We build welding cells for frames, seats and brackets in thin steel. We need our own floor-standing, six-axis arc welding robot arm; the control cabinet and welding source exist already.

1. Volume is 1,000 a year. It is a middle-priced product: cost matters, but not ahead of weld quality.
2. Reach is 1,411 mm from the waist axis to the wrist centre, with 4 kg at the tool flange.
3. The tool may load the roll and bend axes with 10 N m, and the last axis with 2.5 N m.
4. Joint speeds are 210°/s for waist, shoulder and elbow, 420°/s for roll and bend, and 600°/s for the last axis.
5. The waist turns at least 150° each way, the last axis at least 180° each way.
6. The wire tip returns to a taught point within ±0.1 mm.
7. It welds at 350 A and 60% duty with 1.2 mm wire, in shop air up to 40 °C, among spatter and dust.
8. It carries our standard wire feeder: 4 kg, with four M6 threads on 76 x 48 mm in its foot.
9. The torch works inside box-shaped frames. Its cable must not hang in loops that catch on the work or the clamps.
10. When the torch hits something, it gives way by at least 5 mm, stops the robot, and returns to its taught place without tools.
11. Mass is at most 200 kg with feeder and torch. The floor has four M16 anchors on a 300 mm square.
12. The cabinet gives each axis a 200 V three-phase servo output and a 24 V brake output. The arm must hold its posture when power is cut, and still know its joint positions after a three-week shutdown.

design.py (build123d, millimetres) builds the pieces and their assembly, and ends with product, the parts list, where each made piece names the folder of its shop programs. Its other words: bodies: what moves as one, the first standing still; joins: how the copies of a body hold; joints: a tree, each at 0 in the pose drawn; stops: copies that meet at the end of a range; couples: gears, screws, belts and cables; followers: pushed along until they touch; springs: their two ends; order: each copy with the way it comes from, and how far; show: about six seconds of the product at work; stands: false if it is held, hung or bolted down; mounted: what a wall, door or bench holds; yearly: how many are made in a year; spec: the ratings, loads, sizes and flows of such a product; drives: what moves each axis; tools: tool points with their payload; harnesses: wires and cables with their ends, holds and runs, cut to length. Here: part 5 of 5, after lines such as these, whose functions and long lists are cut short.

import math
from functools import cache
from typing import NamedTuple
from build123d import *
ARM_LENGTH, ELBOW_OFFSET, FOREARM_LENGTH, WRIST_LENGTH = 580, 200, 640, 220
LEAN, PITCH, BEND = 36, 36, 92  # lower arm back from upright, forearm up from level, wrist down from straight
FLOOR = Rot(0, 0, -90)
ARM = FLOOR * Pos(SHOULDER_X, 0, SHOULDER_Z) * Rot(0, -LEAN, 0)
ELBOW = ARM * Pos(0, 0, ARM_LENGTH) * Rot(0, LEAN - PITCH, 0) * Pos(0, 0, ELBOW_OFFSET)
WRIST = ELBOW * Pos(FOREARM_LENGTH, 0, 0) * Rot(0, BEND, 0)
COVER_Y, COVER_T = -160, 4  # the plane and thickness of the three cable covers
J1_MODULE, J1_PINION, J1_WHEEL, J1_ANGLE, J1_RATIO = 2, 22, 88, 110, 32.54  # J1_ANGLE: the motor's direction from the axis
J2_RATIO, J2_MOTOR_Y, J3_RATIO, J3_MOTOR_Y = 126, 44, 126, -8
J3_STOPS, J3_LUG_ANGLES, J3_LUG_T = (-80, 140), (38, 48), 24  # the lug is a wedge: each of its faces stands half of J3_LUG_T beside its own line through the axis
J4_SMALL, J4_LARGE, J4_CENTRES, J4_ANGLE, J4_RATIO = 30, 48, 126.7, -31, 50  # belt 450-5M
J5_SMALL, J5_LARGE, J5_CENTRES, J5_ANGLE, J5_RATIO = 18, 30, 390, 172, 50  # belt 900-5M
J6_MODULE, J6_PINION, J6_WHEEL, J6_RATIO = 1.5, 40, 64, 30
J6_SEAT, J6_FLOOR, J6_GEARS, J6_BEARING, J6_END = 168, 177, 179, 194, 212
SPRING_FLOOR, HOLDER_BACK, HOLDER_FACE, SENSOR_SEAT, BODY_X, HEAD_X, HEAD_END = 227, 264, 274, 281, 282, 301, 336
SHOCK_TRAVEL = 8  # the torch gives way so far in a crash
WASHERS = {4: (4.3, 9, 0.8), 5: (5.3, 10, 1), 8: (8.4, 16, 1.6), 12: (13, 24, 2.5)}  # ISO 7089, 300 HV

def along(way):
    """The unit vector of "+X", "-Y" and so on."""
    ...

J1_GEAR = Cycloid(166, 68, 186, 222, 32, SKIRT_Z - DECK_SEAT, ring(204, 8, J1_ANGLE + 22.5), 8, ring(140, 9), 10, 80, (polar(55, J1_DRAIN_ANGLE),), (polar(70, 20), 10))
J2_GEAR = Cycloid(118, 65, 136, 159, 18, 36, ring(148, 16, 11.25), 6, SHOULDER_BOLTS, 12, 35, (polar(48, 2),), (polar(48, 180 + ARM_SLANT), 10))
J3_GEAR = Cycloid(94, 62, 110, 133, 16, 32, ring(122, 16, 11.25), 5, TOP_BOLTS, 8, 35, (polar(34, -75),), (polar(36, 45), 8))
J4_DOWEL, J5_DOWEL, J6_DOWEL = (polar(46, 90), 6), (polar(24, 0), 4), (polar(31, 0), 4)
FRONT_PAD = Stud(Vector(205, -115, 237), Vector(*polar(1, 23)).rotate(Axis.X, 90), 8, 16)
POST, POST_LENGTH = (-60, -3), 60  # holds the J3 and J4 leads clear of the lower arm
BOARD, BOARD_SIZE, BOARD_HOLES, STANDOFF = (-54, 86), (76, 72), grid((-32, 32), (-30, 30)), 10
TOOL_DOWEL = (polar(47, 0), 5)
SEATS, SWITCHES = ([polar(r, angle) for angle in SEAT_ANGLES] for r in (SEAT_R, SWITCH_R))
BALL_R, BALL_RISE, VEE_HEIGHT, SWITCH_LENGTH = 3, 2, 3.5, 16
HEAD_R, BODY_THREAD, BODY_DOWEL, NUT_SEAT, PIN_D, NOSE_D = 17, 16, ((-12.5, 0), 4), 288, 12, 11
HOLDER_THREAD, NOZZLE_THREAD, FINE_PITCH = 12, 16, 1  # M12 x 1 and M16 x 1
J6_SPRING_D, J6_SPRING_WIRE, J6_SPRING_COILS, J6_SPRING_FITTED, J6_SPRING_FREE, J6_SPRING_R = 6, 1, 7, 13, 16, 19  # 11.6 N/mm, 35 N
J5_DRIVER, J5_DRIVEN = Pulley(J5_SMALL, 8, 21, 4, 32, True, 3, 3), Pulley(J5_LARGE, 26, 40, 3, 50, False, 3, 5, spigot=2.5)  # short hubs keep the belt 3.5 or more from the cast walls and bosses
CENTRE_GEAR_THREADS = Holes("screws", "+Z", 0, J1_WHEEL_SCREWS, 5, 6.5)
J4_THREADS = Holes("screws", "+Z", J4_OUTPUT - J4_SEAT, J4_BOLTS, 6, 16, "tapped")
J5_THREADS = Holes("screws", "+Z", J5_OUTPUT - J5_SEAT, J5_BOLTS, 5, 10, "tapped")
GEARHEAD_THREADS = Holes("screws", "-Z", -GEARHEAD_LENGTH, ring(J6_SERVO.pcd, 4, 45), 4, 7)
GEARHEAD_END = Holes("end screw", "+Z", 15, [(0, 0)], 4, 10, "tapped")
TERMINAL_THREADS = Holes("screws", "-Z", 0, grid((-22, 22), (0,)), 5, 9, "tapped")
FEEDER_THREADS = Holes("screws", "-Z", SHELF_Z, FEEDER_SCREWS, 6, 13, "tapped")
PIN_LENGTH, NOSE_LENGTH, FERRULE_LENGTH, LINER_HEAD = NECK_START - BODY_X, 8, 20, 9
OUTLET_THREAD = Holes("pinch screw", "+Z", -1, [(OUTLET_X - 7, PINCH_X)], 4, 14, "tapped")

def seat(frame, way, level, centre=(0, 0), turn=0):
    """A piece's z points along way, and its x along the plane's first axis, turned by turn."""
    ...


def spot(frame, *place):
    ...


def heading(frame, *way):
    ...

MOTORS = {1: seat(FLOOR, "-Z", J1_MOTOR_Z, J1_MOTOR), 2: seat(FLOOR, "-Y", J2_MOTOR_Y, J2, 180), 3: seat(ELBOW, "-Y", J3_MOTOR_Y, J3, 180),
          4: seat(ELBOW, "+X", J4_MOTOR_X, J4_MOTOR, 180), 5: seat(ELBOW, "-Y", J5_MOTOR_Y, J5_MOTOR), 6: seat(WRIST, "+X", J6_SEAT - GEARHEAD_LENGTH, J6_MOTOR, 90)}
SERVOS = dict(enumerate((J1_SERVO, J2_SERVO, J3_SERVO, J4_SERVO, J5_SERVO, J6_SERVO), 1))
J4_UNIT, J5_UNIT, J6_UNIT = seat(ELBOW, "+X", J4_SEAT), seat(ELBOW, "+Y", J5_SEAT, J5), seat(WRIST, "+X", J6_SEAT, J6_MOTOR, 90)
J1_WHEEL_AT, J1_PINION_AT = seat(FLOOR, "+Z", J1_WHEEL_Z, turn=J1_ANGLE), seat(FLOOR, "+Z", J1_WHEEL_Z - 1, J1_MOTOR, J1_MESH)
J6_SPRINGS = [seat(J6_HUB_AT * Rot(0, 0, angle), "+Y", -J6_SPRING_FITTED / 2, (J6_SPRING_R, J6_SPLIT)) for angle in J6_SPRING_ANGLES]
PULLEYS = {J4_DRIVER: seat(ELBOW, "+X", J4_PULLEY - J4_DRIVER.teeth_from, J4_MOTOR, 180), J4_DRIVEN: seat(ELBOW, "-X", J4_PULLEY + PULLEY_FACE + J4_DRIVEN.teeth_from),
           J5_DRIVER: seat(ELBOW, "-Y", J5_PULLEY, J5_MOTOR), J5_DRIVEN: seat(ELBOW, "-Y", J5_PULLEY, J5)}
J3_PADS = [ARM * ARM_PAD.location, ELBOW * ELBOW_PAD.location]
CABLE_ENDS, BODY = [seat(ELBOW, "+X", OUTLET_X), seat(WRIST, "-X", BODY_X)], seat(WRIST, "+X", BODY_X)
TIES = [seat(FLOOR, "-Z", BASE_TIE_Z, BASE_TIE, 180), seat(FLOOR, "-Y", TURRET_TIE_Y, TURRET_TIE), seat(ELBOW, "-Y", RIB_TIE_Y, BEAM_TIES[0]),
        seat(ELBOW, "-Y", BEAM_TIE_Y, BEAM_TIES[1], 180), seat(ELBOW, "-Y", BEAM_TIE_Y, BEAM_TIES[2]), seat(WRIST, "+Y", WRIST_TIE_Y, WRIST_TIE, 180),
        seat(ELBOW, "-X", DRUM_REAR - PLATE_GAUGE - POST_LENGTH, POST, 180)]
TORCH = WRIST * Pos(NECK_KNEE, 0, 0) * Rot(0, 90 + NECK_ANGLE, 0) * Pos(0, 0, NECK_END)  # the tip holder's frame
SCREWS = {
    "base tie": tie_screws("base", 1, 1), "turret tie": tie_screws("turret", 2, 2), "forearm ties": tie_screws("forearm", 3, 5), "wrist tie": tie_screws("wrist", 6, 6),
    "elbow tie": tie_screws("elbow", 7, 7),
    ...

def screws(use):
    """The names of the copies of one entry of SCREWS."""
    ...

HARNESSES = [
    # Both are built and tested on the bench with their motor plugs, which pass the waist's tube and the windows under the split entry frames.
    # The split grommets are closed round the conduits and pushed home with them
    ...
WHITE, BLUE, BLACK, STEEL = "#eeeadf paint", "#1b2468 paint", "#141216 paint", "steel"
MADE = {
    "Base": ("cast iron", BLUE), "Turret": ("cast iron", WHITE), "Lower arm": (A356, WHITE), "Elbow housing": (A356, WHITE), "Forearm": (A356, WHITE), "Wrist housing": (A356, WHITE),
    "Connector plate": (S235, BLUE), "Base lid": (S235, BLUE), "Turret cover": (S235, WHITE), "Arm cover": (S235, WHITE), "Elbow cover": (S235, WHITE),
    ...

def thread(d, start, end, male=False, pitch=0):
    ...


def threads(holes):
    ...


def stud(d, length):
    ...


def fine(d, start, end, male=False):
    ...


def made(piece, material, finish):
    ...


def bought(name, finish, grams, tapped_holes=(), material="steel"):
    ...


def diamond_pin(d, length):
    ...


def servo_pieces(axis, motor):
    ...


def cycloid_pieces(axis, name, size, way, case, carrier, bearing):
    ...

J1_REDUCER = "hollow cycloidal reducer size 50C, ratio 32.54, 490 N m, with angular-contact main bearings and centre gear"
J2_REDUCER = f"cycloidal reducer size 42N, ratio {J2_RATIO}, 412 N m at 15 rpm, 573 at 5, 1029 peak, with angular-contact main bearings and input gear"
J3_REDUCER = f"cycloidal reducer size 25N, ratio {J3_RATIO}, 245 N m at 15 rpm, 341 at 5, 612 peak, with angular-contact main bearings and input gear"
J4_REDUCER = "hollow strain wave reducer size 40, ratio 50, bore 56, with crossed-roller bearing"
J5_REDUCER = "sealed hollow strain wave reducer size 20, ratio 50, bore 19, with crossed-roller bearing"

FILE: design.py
J6_REDUCER = "strain wave gearbox size 11, ratio 30, with output bearing"
J1_BEARING, J6_BEARING_NAME = "ball bearing 6814, 70 x 90 x 10", "crossed-roller bearing 70 x 86 x 8"
SHOCK_SWITCH = "plunger switch M5, 24 V 20 mA, opens after 0.1 mm, 9 mm overtravel, with leads"
NOZZLE_INSULATOR = "nozzle insulator for 350 A torches, glass-silicone for 300 C, with brass threads M12 x 1 and M16 x 1 and a plated ferrule"
DIAMOND_PINS = {"J1": J1_GEAR.dowel, "J2": J2_GEAR.dowel, "J3": J3_GEAR.dowel, "J4": J4_DOWEL, "J5": J5_DOWEL}
DOWELS = {"J6": J6_DOWEL, "Tool": TOOL_DOWEL, "Body": BODY_DOWEL}
BOUGHT = {
    **{piece: entry for axis, motor in SERVOS.items() for piece, entry in servo_pieces(axis, motor).items()},
    **cycloid_pieces(1, J1_REDUCER, J1_GEAR, "-Z", 4900, 8400, 250), "J1 centre gear": bought(J1_REDUCER, STEEL, 800, threads(CENTRE_GEAR_THREADS)),
    **cycloid_pieces(2, J2_REDUCER, J2_GEAR, "-Y", 2000, 3800, 160), "J2 input gear": bought(J2_REDUCER, STEEL, 220),
    **cycloid_pieces(3, J3_REDUCER, J3_GEAR, "-Y", 1250, 2150, 110), "J3 input gear": bought(J3_REDUCER, STEEL, 210),
    "J4 circular spline": bought(J4_REDUCER, STEEL, 2700), "J4 flexspline": bought(J4_REDUCER, STEEL, 2000, threads(J4_THREADS)), "J4 wave generator": bought(J4_REDUCER, STEEL, 1000),
    "J5 circular spline": bought(J5_REDUCER, STEEL, 370), "J5 flexspline": bought(J5_REDUCER, STEEL, 330, threads(J5_THREADS)), "J5 wave generator": bought(J5_REDUCER, STEEL, 160),
    "J6 gearhead case": bought(J6_REDUCER, "aluminium", 110, threads(GEARHEAD_THREADS)), "J6 gearhead output": bought(J6_REDUCER, STEEL, 45, threads(GEARHEAD_END)),
    "J6 wave generator": bought(J6_REDUCER, STEEL, 25),
    "J1 gear bearing inner ring": bought(J1_BEARING, "chrome", 50), "J1 gear bearing outer ring": bought(J1_BEARING, "chrome", 85),
    "J6 bearing inner ring": bought(J6_BEARING_NAME, "chrome", 48), "J6 bearing outer ring": bought(J6_BEARING_NAME, "chrome", 52),
    "J4 belt": bought("toothed belt HTD 450-5M-9", "black rubber", 16, material="rubber CR"), "J5 belt": bought("toothed belt HTD 900-5M-9", "black rubber", 33, material="rubber CR"),
    **{piece: bought(f"radial lip seal {size}", "black rubber", grams, material="rubber NBR")
       for piece, size, grams in (("J1 seal", "55 x 72 x 8", 22), ("Input seal", "32 x 52 x 8", 16), ("J4 seal", "120 x 140 x 10", 70), ("J6 seal", "75 x 85 x 4.5", 10), ("J6 rear seal", "55 x 63 x 5", 7))},
    "J1 pinion washer": bought("washer DIN 440, 6.6 x 22 x 2", STEEL, 5), "J6 pinion washer": bought("washer 4.3 x 15 x 1", STEEL, 1),
    "J6 circlip": bought("circlip DIN 471 22 x 1.2", "blackened steel", 1.5, material="spring steel"),
    **{f"{name} dowel": diamond_pin(d, 2 * d) for name, (_, d) in DIAMOND_PINS.items()},
    **{f"{name} dowel": {"bought": f"ISO2338 {d}x{2 * d}"} for name, (_, d) in DOWELS.items()},
    "Gear cover dowel": {"bought": "ISO2338 4x12"}, "Gear cover diamond pin": diamond_pin(4, 12), "Neck key": {"bought": "ISO2338 4x6"},
    **{f"Washer M{d}": {"bought": f"ISO7089 M{d}", "finish": "blackened steel"} for d in WASHERS},
    "Seat pin": bought("tooling ball 6 with shoulder and 4 shank, hardened", "chrome", 1.4), "Seat vee": bought("kinematic vee seat 8 with 4 shank, hardened and ground", "chrome", 1.4),
    "Flange sleeve": bought("flanged, knurled steel compression limiter M4 x 4.5", "zinc steel", 0.7),
    "Tool insert": bought("flanged, knurled press-in thread insert M4 x 8", "zinc steel", 1.4, [thread(4, (0, 0, 7), (0, 0, -1))]),
    "Body nut": bought("thin hexagon nut M16 x 1", "brass", 5, [fine(BODY_THREAD, 0, 5)], "brass"),
    "Earth screw": bought("earthing screw M6 x 8 with captive toothed washer", "zinc steel", 5, stud(6, 7)),
    "Port plug": bought("brass screw plug M10 with collar and hexagon socket", "brass", 8, stud(10, 8), "brass"),
    "Earth bar": bought("brass earth bar 9 x 9, nine screw terminals to 6 mm2", "brass", 50, material="brass"),
    "Tube O-ring": {"bought": "ORING 55x2", "material": "rubber NBR"}, "Gas O-ring": {"bought": "ORING 8.5x1.5", "material": "rubber FKM"},
    "Turret entry frame": bought("split cable entry frame 124 x 40 with four slit grommets", "black plastic", 75, material="PA6-GF30"),
    "Elbow entry frame": bought("split cable entry frame 104 x 44 with six slit grommets", "black plastic", 70, material="PA6-GF30"),
    "Port grommet": bought("slit oval grommet 42 x 12 for two leads", "black rubber", 2.5, material="rubber NBR"),
    "Can strip": bought("slit sealing strip 12 x 100 for two leads", "black rubber", 7, material="rubber NBR"),
    "Front anchor bolt": bought("floor anchor bolt M16 with washer, yellow zinc", "brass", 110), "Rear anchor bolt": bought("floor anchor bolt M16 with washer, black", "blackened steel", 110),
    "J2 stop pad": bought("steel-cored urethane bumper 36 x 19 with M8 stud", "#dcd75a plastic", 35, stud(8, 12), "TPU"),
    "J3 stop pad": bought("urethane bumper 95 Shore A, 40 x 22 x 24, bonded to a steel plate with two holes", "#dcd75a plastic", 40, material="TPU"),
    "Eye bolt": bought("lifting eye bolt DIN 580 M10, 230 kg", "zinc steel", 100, stud(10, 17)),
    "Conduit grommet": bought("split cable entry grommet 3 x 13.5", "black rubber", 20, material="rubber NBR"),
    "Wire grommet": bought("slit oval grommet 64 x 34", "black rubber", 9, material="rubber NBR"),
    "Torch cable bush": bought("bend relief bush 21 x 193 with dust lip", "black rubber", 35, material="rubber NBR"),
    "Power socket": bought("heavy-duty bulkhead socket 10B, 42 crimp contacts 250 V 10 A and a first-make, last-break earth contact", "grey paint", 190, material="aluminium"),
    "Signal socket": bought("heavy-duty bulkhead socket 10B, coded, 42 crimp contacts 250 V 10 A", "grey paint", 190, material="aluminium"),
    "Standoff": bought("hexagon spacer M3 x 10, male and female", "brass", 2, [*stud(3, COVER_T), thread(3, (0, 0, STANDOFF), (0, 0, 3))], "brass"),
    "Harness post": bought("hexagon spacer M4 x 60, male and female", "zinc steel", 20, [*stud(4, 12), thread(4, (0, 0, POST_LENGTH), (0, 0, POST_LENGTH - 10))]),
    "Battery": bought("primary lithium backup battery pack 3.6 V 5 Ah in a screw-on holder, with fuse and lead", "black plastic", 48, material="plastic"),
    "Welding terminal": bought("insulated welding supply terminal 350 A with gas and feeder couplings and brass inserts", "black plastic", 260, threads(TERMINAL_THREADS), "PA6-GF30"),
    "Wire feeder": bought("four-roll robot wire feeder 24 V, 22 m/min, with gas valve, clamping outlet, sensor socket, insulated case and foot", BLACK, 4000, threads(FEEDER_THREADS) + threads(OUTLET_THREAD), "aluminium"),
    "Torch cable end": bought("torch cable power pin 12, 350 A, crimped", "brass", 70, material="brass"),
    "Shock switch": bought(SHOCK_SWITCH, "stainless steel", 2, [thread(5, (0, 0, -0.5), (0, 0, -SWITCH_LENGTH), True)]), "Shock switch plunger": bought(SHOCK_SWITCH, "stainless steel", 0.4),
    "Neck sleeve": bought("glass-fibre silicone insulating sleeve 16", "#dadada plastic", 8, material="silicone"),
    "Neck liner": bought("jacketed coiled steel wire liner 4 x 1.6, 1.4 m, trimmed at the contact tip", STEEL, 20),
    "Liner head": bought("brass inlet head with funnel, crimped on the wire liner 4 x 1.6", "brass", 6, material="brass"),
    "Nozzle insulator": bought(NOZZLE_INSULATOR, "#5a5058 plastic", 18, [fine(HOLDER_THREAD, 27, 43), fine(NOZZLE_THREAD, 52, 42, True)], "glass-silicone laminate"),
    "Insulator ferrule": bought(NOZZLE_INSULATOR, "brass", 9, material="brass"),
    "Contact tip": bought("contact tip M6 for 1.2 wire", "copper", 11, stud(6, 7), "copper"),
    **{s.piece: {"bought": f"{s.standard} M{s.d}x{s.length}", "finish": "blackened steel"} for s in SCREWS.values()}}


def copies(*names):
    """Names of copies; one without a number is the first of its piece."""
    return [name if name[0] == "@" or name.rpartition("-")[2].isdigit() else name + "-1" for name in names]


def numbered(piece, first, last):
    return [f"{piece}-{k}" for k in range(first, last + 1)]


def motor_case(axis):
    return [f"J{axis} {part}" for part in ("stator", "brake", "encoder")]


def cycloid_case(axis):
    return [f"J{axis} reducer case", *numbered(f"J{axis} main bearing", 1, 2)]


def saddles(first, last):
    return numbered("Saddle foot", first, last) + numbered("Saddle", first, last)


LINKS = {
    "base": ["Base"],
    "turret": ["Turret", "J1 stop lug", *cycloid_case(1), *cycloid_case(2), "J1 O-ring", "J2 O-ring", "J1 gear bearing outer ring", "J1 seal", "Input seal-1", *motor_case(1), *motor_case(2), "Turret cover",
               "Welding terminal", *numbered("J2 stop pad", 1, 2), *numbered("Eye bolt", 1, 2), "Conduit grommet-1", *saddles(1, 1), "Turret entry frame", "Tie plate-2"],
    "lower arm": ["Lower arm", "J2 reducer carrier", "J3 reducer carrier", "Arm cover", "J3 stop pad-1", *numbered("Conduit grommet", 2, 3), *saddles(2, 3),
                  "J2 dowel", "J3 dowel", *numbered("Washer M12", 1, 6), *numbered("Washer M8", 1, 9)],
    "elbow": ["Elbow housing", *cycloid_case(3), "J3 O-ring", "Input seal-2", *motor_case(3), *motor_case(4), "J3 stop pad-2", "Port plug", "Elbow cover", "Belt case cover", "Harness post", "Tie plate-7", "Feeder bracket", "Wire feeder", "Torch cable end-1",
              "J4 motor plate", *numbered("Washer M5", 1, 3), "J4 belt", "J4 circular spline", "J4 seal ring", "J4 seal", "Conduit grommet-4", *saddles(4, 5), "Elbow entry frame", "Gas O-ring-1", "Liner head", "Feeder boot"],
    "forearm": ["Forearm", "J4 dowel", "Wire grommet", "J4 flexspline", "J4 sleeve", "Motor cover", "Plug cover", "Tip cover", "J5 motor plate", *numbered("Washer M4", 1, 2), *motor_case(5), "J5 belt", "J5 circular spline", *numbered("Tie plate", 3, 5)],
    "wrist": ["Wrist housing", "J5 dowel", "J5 flexspline", "J5 sleeve", "Wrist cover", "Port grommet", "Can ring", "Motor can", "Can strip", *motor_case(6), "J6 gearhead case", "Gear cover dowel", "Gear cover diamond pin",
              "Gear cover", "J6 bearing outer ring", "Bearing retainer", "J6 seal", "J6 rear seal", "Tie plate-6"],
    "flange": ["Flange shaft", "J6 wheel", "J6 bearing inner ring", "J6 dowel", "Insulating flange", *numbered("Flange sleeve", 1, 6), *numbered("Tool insert", 1, 4), "Tool dowel",
               "Sensor base", *numbered("Shock switch", 1, 3), "Sensor spring", "Sensor housing", *numbered("Seat vee", 1, 3), "Sensor boot"],
    "torch": ["Torch holder", *numbered("Seat pin", 1, 3), "Torch body", "Body dowel", "Body nut", "Torch neck", "Neck key", "Neck sleeve", "Neck liner", "Tip holder", "Nozzle insulator",
              "Insulator ferrule", "Contact tip", "Nozzle", "Torch cable end-2", "Gas O-ring-2", "Torch cable bush"],
    **{f"plunger {k}": [f"Shock switch plunger-{k}"] for k in (1, 2, 3)},
    "J1 centre gear": ["J1 centre gear", "J1 wheel", "J1 gear bearing inner ring"], "J1 rotor": ["J1 rotor", "J1 pinion", "J1 pinion washer"],
    "J2 rotor": ["J2 rotor", "J2 input gear"], "J3 rotor": ["J3 rotor", "J3 input gear"],
    "J4 input": ["J4 wave generator", "J4 input pulley"], "J4 rotor": ["J4 rotor", "J4 motor pulley"],
    "J5 input": ["J5 wave generator", "J5 input pulley", "J5 input pulley flange"], "J5 rotor": ["J5 rotor", "J5 motor pulley", "J5 motor pulley flange"],
    "J6 pinion": ["J6 gearhead output", "J6 pinion", "J6 pinion washer", "J6 circlip", "J6 scissor gear", *numbered("J6 scissor spring", 1, 3)],  # the loose half yields by 0.2 degrees at most

    "J6 rotor": ["J6 rotor", "J6 wave generator"]}


def hinge(name, parent, child, frame, axis=(0, 0, 1), span=None):
    return {"name": name, "type": "hinge", "on": parent, "moves": child, "at": spot(frame, 0, 0, 0), "axis": heading(frame, *axis), **({"range": span} if span else {})}


def crash_slide(name, child, centre=(0, 0)):
    return {**hinge(name, "flange", child, seat(WRIST, "-X", HOLDER_BACK, centre), span=[0, SHOCK_TRAVEL]), "type": "slide"}


def drive(axis, rated, peak, speed):
    return {"joint": f"J{axis}", "by": copies(f"J{axis} stator", f"J{axis} rotor"), "rated": rated, "peak": peak, "speed": speed, "brake": True}


def couple(follows, driver, ratio, *between, **more):
    return {"follows": follows, "drive": driver, **({"ratio": ratio} if ratio else {}), "between": copies(*between), **more}


# ---------------------------------------------------------------- order of assembly
def start(*names):
    return {"put": copies(*names)}


def put(frame, way, travel, *names):
    return {"put": copies(*names), "from": heading(frame, *along(way)), "travel": travel}


def thread_in(name, frame, *moves):
    return {"put": copies(name), "path": [[math.hypot(*move) * v for v in heading(frame, *move)] for move in moves]}


def fasten(*uses):
    return [put(SCREWS[use].places[0], "+Z", SCREWS[use].length + (130 if use.endswith("motor") else 40), *screws(use)) for use in uses]


def group(name, frame, way, travel, *steps):
    return [{"group": name, "steps": list(steps)}, put(frame, way, travel, "@" + name)]


def servo(axis):
    return start(*motor_case(axis), f"J{axis} rotor")


def cycloid(axis, frame, way):
    return [*group(f"J{axis} reducer", frame, way, 120, start(*cycloid_case(axis), f"J{axis} reducer carrier"), put(frame, "+" + way[1], 50, f"J{axis} O-ring")), *fasten(f"J{axis} case")]


def main_motor(axis):
    place = MOTORS[axis]
    return [put(place, "-Z", 40, f"Input seal-{axis - 1}"),
            *group(f"J{axis} motor", place, "-Z", 120, servo(axis), put(place, "+Z", 60, f"J{axis} input gear"), *fasten(f"J{axis} input")), *fasten(f"J{axis} motor")]


def fit_pulley(name, place, way):
    """A second flange is pressed on at the bench, with the pulley on the anvil."""
    flange = f"{name} flange"
    steps = group(f"flanged {name}", place, way, 40, start(name), put(place, "-Z", 20, flange)) if flange in MADE else [put(place, way, 40, name)]
    return [*steps, *fasten(name)]


def strain_wave(axis, place):
    return group(f"J{axis} reducer", place, "+Z", 110, start(f"J{axis} circular spline", f"J{axis} flexspline", f"J{axis} wave generator"),
                 *fit_pulley(f"J{axis} input pulley", place, "-Z"))


def belt_motor(axis):
    """The thick plate of J4 goes on over its pulley."""
    place = MOTORS[axis]
    plate, pulley_on = [put(place, "+Z", 40, f"J{axis} motor plate"), *fasten(f"J{axis} motor")], fit_pulley(f"J{axis} motor pulley", place, "+Z")
    return group(f"J{axis} motor", place, "-Z" if axis == 4 else "+Z", 150, servo(axis), *(pulley_on + plate if axis == 4 else plate + pulley_on))


def cable_cover(name, frame, first, last, *more):
    """Its feet are welded on before it is coated."""
    return [*group(name.lower(), frame, "-Y", 40, start(name), put(frame, "-Y", 20, *numbered("Saddle foot", first, last)), *more), *fasten(name.lower())]


def cable_end(k, travel, *more):
    return group(f"cable end {k}", CABLE_ENDS[k - 1], "+Z", travel, start(f"Torch cable end-{k}"), put(CABLE_ENDS[k - 1], "-Z", 10, f"Gas O-ring-{k}"), *more)


ORDER = [
    start("Base"), put(FLOOR, "+Z", 140, "J1 stop pin", "J1 dowel"), *fasten("J1 stop", "J1 drain"),  # the base lies on an open stand until it is anchored
    put(FLOOR, "+Z", 150, *numbered("Earth screw", 2, 3), "Earth bar"), *fasten("earth bar"),
    *group("waist", FLOOR, "+Z", 100, start("Turret"), put(FLOOR, "-Z", 80, "J1 seal"),
           *group("centre gear", FLOOR, "-Z", 80, start("J1 centre gear"), put(FLOOR, "+Z", 40, "J1 wheel"), *fasten("J1 wheel"),
                  put(FLOOR, "+Z", 30, "J1 gear bearing inner ring", "J1 gear bearing outer ring")),  # pressed on by its inner ring, with the gear on the anvil
           *cycloid(1, FLOOR, "-Z"), put(FLOOR, "-Z", 50, "J1 stop lug"), *fasten("J1 lug")),
    *fasten("J1 carrier"), *group("tube", FLOOR, "-Z", 210, start("Cable tube"), put(FLOOR, "+Z", 160, "Tube O-ring")), *fasten("cable tube", "J1 grease plugs"),
    *group("J1 motor", FLOOR, "+Z", 80, servo(1), put(FLOOR, "-Z", 60, "J1 pinion"), put(FLOOR, "-Z", 20, "J1 pinion washer"), *fasten("J1 pinion")), *fasten("J1 motor"),
    put(FLOOR * FRONT_PAD.place(), "+Z", 30, "J2 stop pad-1"), put(FLOOR, "+Z", 30, "J2 stop pad-2"), put(FLOOR, "+Z", 30, *numbered("Eye bolt", 1, 2)),
    *fasten("tower marks", "turret marks", "tower plug", "J2 outlet"), *cycloid(2, FLOOR, "-Y"), *main_motor(2),
    *group("lower arm", ARM, "-Y", 160, start("Lower arm"), put(ARM, "+Y", 30, "J2 dowel", "J3 dowel")),
    put(ARM, "-Y", 40, *numbered("Washer M12", 1, 6)), *fasten("J2 carrier"), put(J3_PADS[0], "+Z", 30, "J3 stop pad-1"), *fasten("arm pad"),
    *group("elbow", ELBOW, "+Y", 150, start("Elbow housing"), *cycloid(3, ELBOW, "-Y"), *main_motor(3), put(ELBOW, "-Y", 80, "J3 stop pad-2"), put(ELBOW, "+X", 20, "Port plug"),
           *fasten("elbow pad", "web marks", "drum marks", "drum plug", "J3 outlet", "belt plug"),
           *strain_wave(4, J4_UNIT), *group("seal ring", ELBOW, "+X", 40, start("J4 seal ring"), put(ELBOW, "-X", 30, "J4 seal")), *fasten("J4 ring", "J4 grease plug"),
           # the belt is led over both pulleys and tensioned while its case is open
           *belt_motor(4), {"put": copies("J4 belt"), "in_place": "threaded"}, put(ELBOW, "-X", 40, *numbered("Washer M5", 1, 3)), *fasten("J4 slide"),
           put(ELBOW, "-X", 200, "Belt case cover"), *fasten("belt case")),
    put(ARM, "-Y", 40, *numbered("Washer M8", 1, 9)), *fasten("J3 carrier", "grease plugs"),
    put(ELBOW, "+X", 140, "J4 sleeve"), *group("forearm", ELBOW, "+X", 40, start("Forearm"), put(ELBOW, "-X", 30, "J4 dowel")), *fasten("forearm", "beam plugs", "hood plug", "neck plug"),
    thread_in("Wire grommet", ELBOW, (0, 30, 0), (220, 0, 0), (0, 250, 0)),
    *strain_wave(5, J5_UNIT), *fasten("J5 case"), *belt_motor(5), {"put": copies("J5 belt"), "in_place": "threaded"},
    put(ELBOW, "-Y", 40, *numbered("Washer M4", 1, 2)), *fasten("J5 slide"), put(WRIST, "+Y", 70, "J5 sleeve"),
    *group("wrist", WRIST, "+Y", 40, start("Wrist housing"), put(WRIST, "-Y", 30, "J5 dowel"), put(WRIST, "+X", 30, "Gear cover dowel", "Gear cover diamond pin", "J6 rear seal"), put(WRIST, "-X", 220, "Can ring"),
           *group("J6 motor", WRIST, "+X", 160, servo(6), put(WRIST, "+X", 40, "J6 gearhead case", "J6 gearhead output", "J6 wave generator"), *fasten("J6 motor")), *fasten("gearhead"),
           *group("split pinion", WRIST, "+X", 30, start("J6 pinion"), put(WRIST, "-X", 20, *numbered("J6 scissor spring", 1, 3)), put(WRIST, "-X", 20, "J6 scissor gear"), put(WRIST, "-X", 20, "J6 circlip")),
           put(WRIST, "+X", 30, "J6 pinion washer"), *fasten("J6 pinion"),
           *group("flange bearing", WRIST, "+X", 40, start("Gear cover"), put(WRIST, "+X", 20, "J6 bearing inner ring", "J6 bearing outer ring"), put(WRIST, "+X", 20, "Bearing retainer"),
                  *fasten("retainer"), put(WRIST, "+X", 50, "Flange shaft"), put(WRIST, "+X", 20, "J6 seal"), put(WRIST, "-X", 40, "J6 wheel"), *fasten("J6 wheel")),
           *fasten("gear cover", "J6 inlet", "J6 outlet", "wrist marks")),
    *fasten("wrist"),
    put(FLOOR, "-Z", 70, "Tie plate-1"), put(FLOOR, "-Y", 90, "Tie plate-2"), put(ELBOW, "-Y", 60, "Tie plate-3"), put(WRIST, "+Y", 40, "Tie plate-6"),
    *(thread_in(f"Tie plate-{k}", TIES[k - 1], (-25, 0, 0), (0, 0, 80)) for k in (4, 5)),
    put(ELBOW, "-X", 40, "Harness post"), put(ELBOW, "-X", 20, "Tie plate-7"), *fasten("base tie", "turret tie", "forearm ties", "wrist tie", "elbow tie"),
    put(ELBOW, "-X", 40, "Feeder bracket"), *fasten("bracket"), put(FLOOR, "-Y", 60, *numbered("Conduit grommet", 1, 4)),
    put(FLOOR, "+Y", 20, "Turret entry frame"), put(ELBOW, "-X", 20, "Elbow entry frame"), *fasten("turret entry", "elbow entry"),
    *group("connector plate", FLOOR, "-X", 60, start("Connector plate"), put(FLOOR, "-X", 30, "Power socket", "Signal socket"), *fasten("sockets"),
           put(FLOOR, "+X", 20, *numbered("Standoff", 1, 4), "Earth screw-1"), put(FLOOR, "+X", 20, "Encoder board"), *fasten("board")), *fasten("connector plate"),
    *group("battery lid", FLOOR, "+Z", 50, start("Base lid"), put(FLOOR, "-Z", 20, "Battery"), *fasten("battery")),
    *fasten("base lid"),
    *cable_cover("Turret cover", FLOOR, 1, 1, put(FLOOR, "-Y", 20, "Welding terminal"), *fasten("terminal")), *cable_cover("Arm cover", ARM, 2, 3), *cable_cover("Elbow cover", ELBOW, 4, 5),
    put(ELBOW, "-Y", 30, "Motor cover", "Plug cover", "Tip cover"), *fasten("forearm covers", "tip cover", "tip cover tail"), put(WRIST, "+Y", 30, "Wrist cover"), *fasten("wrist cover"),
    put(WRIST, "+Y", 15, "Port grommet"), put(WRIST, "-X", 220, "Motor can"), *fasten("can left", "can right"), put(WRIST, "+Z", 15, "Can strip"),
    put(ELBOW, "+Z", 40, "Wire feeder"), *fasten("feeder"), *cable_end(1, 60, put(ELBOW, "-X", 70, "Liner head")), *fasten("feeder outlet"), put(ELBOW, "+X", 45, "Feeder boot"),
    put(WRIST, "+X", 20, "J6 dowel"),
    *group("insulating flange", WRIST, "+X", 30, start("Insulating flange"), put(WRIST, "-X", 30, *numbered("Tool insert", 1, 4)), put(WRIST, "+X", 20, *numbered("Flange sleeve", 1, 6), "Tool dowel")),
    *fasten("insulating flange"),
    *group("shock sensor", WRIST, "+X", 150, start("Sensor housing"), put(WRIST, "-X", 50, *numbered("Seat vee", 1, 3)),
           *group("torch holder", WRIST, "-X", 100, start("Torch holder"), put(WRIST, "+X", 40, *numbered("Seat pin", 1, 3), "Body dowel"), put(WRIST, "+X", 30, "Torch body"), put(WRIST, "-X", 40, "Body nut")),
           put(WRIST, "-X", 60, "Sensor spring"),
           *group("sensor base", WRIST, "-X", 70, start("Sensor base"), *(put(WRIST, "+X", 30, f"Shock switch-{k}", f"Shock switch plunger-{k}") for k in (1, 2, 3))),
           *fasten("sensor housing"), *cable_end(2, 120), *fasten("cable clamp"), put(WRIST, "-X", 70, "Torch cable bush")), *fasten("tool"),
    *group("torch", WRIST, "+X", 130, start("Torch neck"), put(TORCH, "+Z", 20, "Tip holder"), put(WRIST, "-Y", 15, "Neck key"), {"put": copies("Neck sleeve"), "in_place": "threaded"},
           {"put": copies("Neck liner"), "in_place": "threaded"}), *fasten("neck clamp"),
    {"put": copies("Sensor boot"), "in_place": "threaded"}, put(TORCH, "+Z", 80, "Nozzle insulator", "Insulator ferrule"),
    put(TORCH, "+Z", 20, "Contact tip"), put(TORCH, "+Z", 70, "Nozzle"),
    put(FLOOR, "-Y", 30, *numbered("Saddle", 1, 5)), *fasten("turret saddle", "arm saddles", "elbow saddles"),
    *({"put": numbered(f"{end} anchor bolt", 1, 2), "path": [[0, 0, 30], [0, way, 0]]} for end, way in (("Front", -300), ("Rear", 400)))]

product = {
    "name": "Six-axis arc welding robot",
    "yearly": 1000,
    "pieces": {**{piece: made(piece, *entry) for piece, entry in MADE.items()}, **BOUGHT},
    "bodies": {body: copies(*names) + [name for use in SCREWS if SCREWS[use].body == body for name in screws(use)] for body, names in LINKS.items()},
    "joins": [[*copies(a, b), how] for a, b, how in (
        ("J1 seal", "Turret", "press"), ("J1 gear bearing inner ring", "J1 centre gear", "press"),
        ("Input seal-1", "Turret", "press"), ("Input seal-2", "Elbow housing", "press"), ("J4 seal", "J4 seal ring", "press"), ("J6 seal", "Bearing retainer", "press"),
        ("J5 motor pulley flange", "J5 motor pulley", "press"), ("J5 input pulley flange", "J5 input pulley", "press"),  # both with retaining compound
        ("J6 rear seal", "Wrist housing", "press"), ("Gear cover dowel", "Wrist housing", "press"), ("Gear cover diamond pin", "Wrist housing", "press"),
        ("J1 dowel", "Base", "press"), ("J2 dowel", "Lower arm", "press"), ("J3 dowel", "Lower arm", "press"), ("J4 dowel", "Forearm", "press"), ("J5 dowel", "Wrist housing", "press"),
        ("J6 dowel", "Flange shaft", "press"), ("Tool dowel", "Insulating flange", "press"), ("Body dowel", "Torch holder", "press"), ("Neck key", "Torch neck", "press"),
        *((insert, "Insulating flange", "press") for insert in numbered("Flange sleeve", 1, 6) + numbered("Tool insert", 1, 4)),
        *((vee, "Sensor housing", "press") for vee in numbered("Seat vee", 1, 3)), *((pin, "Torch holder", "press") for pin in numbered("Seat pin", 1, 3)),
        ("Torch neck", "Torch body", "clamp"), ("Torch cable end-2", "Torch body", "clamp"), ("Torch cable end-1", "Wire feeder", "clamp"),
        ("Torch cable bush", "Torch cable end-2", "press"), ("Feeder boot", "Wire feeder", "press"), ("Neck sleeve", "Torch neck", "press"), ("Sensor boot", "Sensor housing", "snap"),
        *((switch, "Sensor base", "glue") for switch in numbered("Shock switch", 1, 3)),  # each is set to its trip point and held there by thread locker
        ("Tip holder", "Torch neck", "solder"),  # silver-brazed by torch
        ("Wire grommet", "Forearm", "press"), ("Port grommet", "Wrist cover", "press"),  # their lips snap over the wall
        ("Can strip", "Motor can", "snap"), ("J6 circlip", "J6 pinion", "snap"),
        # a short MIG fillet at each end of a foot
        *((f"Saddle foot-{k}", f"{cover} cover", "weld") for k, cover in enumerate(("Turret", "Arm", "Arm", "Elbow", "Elbow"), 1)))],
    "joints": [
        # The lug of J1 and the pads of J2 and J3 meet within 4 degrees past the ends of these ranges.
        hinge("J1", "base", "turret", FLOOR, span=[-170, 170]),
        hinge("J2", "turret", "lower arm", ARM, (0, -1, 0), [-155 - LEAN, 90 - LEAN]),
        hinge("J3", "lower arm", "elbow", ARM * Pos(0, 0, ARM_LENGTH), (0, -1, 0), [J3_STOPS[0] + 2, J3_STOPS[1] - 2]),
        hinge("J4", "elbow", "forearm", J4_UNIT, span=[-155, 155]),
        hinge("J5", "forearm", "wrist", WRIST, (0, -1, 0), [BEND - 135, BEND + 135]),
        hinge("J6", "wrist", "flange", seat(WRIST, "+X", J6_BEARING), span=[-205, 205]),
        hinge("J1 centre gear", "turret", "J1 centre gear", J1_WHEEL_AT), hinge("J1 rotor", "turret", "J1 rotor", J1_PINION_AT),
        hinge("J2 rotor", "turret", "J2 rotor", MOTORS[2]), hinge("J3 rotor", "elbow", "J3 rotor", MOTORS[3]),
        hinge("J4 input", "elbow", "J4 input", J4_UNIT), hinge("J4 rotor", "elbow", "J4 rotor", MOTORS[4]),
        hinge("J5 input", "forearm", "J5 input", PULLEYS[J5_DRIVEN]), hinge("J5 rotor", "forearm", "J5 rotor", MOTORS[5]),
        hinge("J6 pinion", "wrist", "J6 pinion", J6_UNIT), hinge("J6 rotor", "wrist", "J6 rotor", MOTORS[6]),
        # Struck from the side, the torch also rocks on its seat by 8 degrees, 35 at the tip, which trips the same switches
        crash_slide("shock", "torch"), *(crash_slide(f"shock switch {k}", f"plunger {k}", place) for k, place in enumerate(SWITCHES, 1))],
    "stops": [{"joint": "shock", "at": 0, "between": copies("Seat pin", "Seat vee")}, {"joint": "shock", "at": SHOCK_TRAVEL, "between": copies("Torch holder", "Sensor base")}],
    "springs": [{"copy": "Sensor spring-1", "from": ["flange", spot(WRIST, SPRING_FLOOR, 0, 0)], "to": ["torch", spot(WRIST, HOLDER_BACK, 0, 0)]},
                *({"copy": f"J6 scissor spring-{k}", "from": ["J6 pinion", spot(place, 0, 0, 0)], "to": ["J6 pinion", spot(place, 0, 0, J6_SPRING_FITTED)]} for k, place in enumerate(J6_SPRINGS, 1))],
    "followers": [{"joint": f"shock switch {k}", "between": copies(f"Shock switch plunger-{k}", "Torch holder"), "toward": -1} for k in (1, 2, 3)],
    "couples": [
        couple("J1 centre gear", "J1", -J1_RATIO, "J1 centre gear", "J1 reducer carrier", unit=True),
        couple("J1 rotor", "J1 centre gear", -J1_WHEEL / J1_PINION, "J1 pinion", "J1 wheel"),
        couple("J2 rotor", "J2", J2_RATIO, "J2 input gear", "J2 reducer carrier", unit=True),
        couple("J3 rotor", "J3", -J3_RATIO, "J3 input gear", "J3 reducer carrier", unit=True),
        couple("J4 input", "J4", -J4_RATIO, "J4 wave generator", "J4 flexspline", unit=True),
        couple("J4 rotor", "J4 input", None, "J4 motor pulley", "J4 input pulley", belt="J4 belt-1"),
        couple("J5 input", "J5", -J5_RATIO, "J5 wave generator", "J5 flexspline", unit=True),
        couple("J5 rotor", "J5 input", None, "J5 motor pulley", "J5 input pulley", belt="J5 belt-1"),
        couple("J6 pinion", "J6", -J6_WHEEL / J6_PINION, "J6 pinion", "J6 wheel"),
        couple("J6 rotor", "J6 pinion", -J6_RATIO, "J6 wave generator", "J6 gearhead output", unit=True)],
    # Motor torque x ratio x efficiency: 2.39 x 130 x 0.78, 5.7 x 126 x 0.8, 2.6 x 126 x 0.8, 0.16 x 48 x 0.7 on J6.
    # J4 and J5, less the drag of their sealed reducers: (1.27 x 1.6 - 1.2) x 50 x 0.92, (0.48 x 1.67 - 0.35) x 50 x 0.9.
    # Peaks are three times that, or the reducer's limit.
    "drives": [drive(1, 240, 720, 210), drive(2, 570, 1029, 210), drive(3, 260, 610, 210), drive(4, 38, 115, 420), drive(5, 20, 60, 420), drive(6, 5.3, 7.2, 600)],
    "tools": [{"on": "Insulating flange-1", "at": spot(WRIST, WRIST_LENGTH, 0, 0), "payload_kg": 4}],
    "harnesses": HARNESSES,
    "order": ORDER,
    "show": [{"move": {"J1": -30, "J2": -52, "J3": -6, "J5": 55}, "seconds": 1.2}, {"move": {"J1": 15, "J6": 45}, "seconds": 1.6, "steady": True},
             {"move": {"J1": 30, "J4": 50, "J5": 40, "J6": 205}, "seconds": 1}, {"move": {"J2": -70, "J3": 20, "J5": 32}, "seconds": 1.2, "steady": True},
             {"move": {"J1": 0, "J2": 0, "J3": 0, "J4": 0, "J5": 0, "J6": 0}, "seconds": 1.4}],
    "stands": False,
    "mounted": copies("Base", *numbered("Front anchor bolt", 1, 2), *numbered("Rear anchor bolt", 1, 2)),
    "spec": {"grams": 176000,
             "flows": [{"of": "shielding gas", "bar": 0.1, "in": spot(CABLE_ENDS[1], 2.8, 0, FERRULE_LENGTH - 3), "out": spot(TORCH, 5.5, 0, 85), "bore": 1.5}]}}
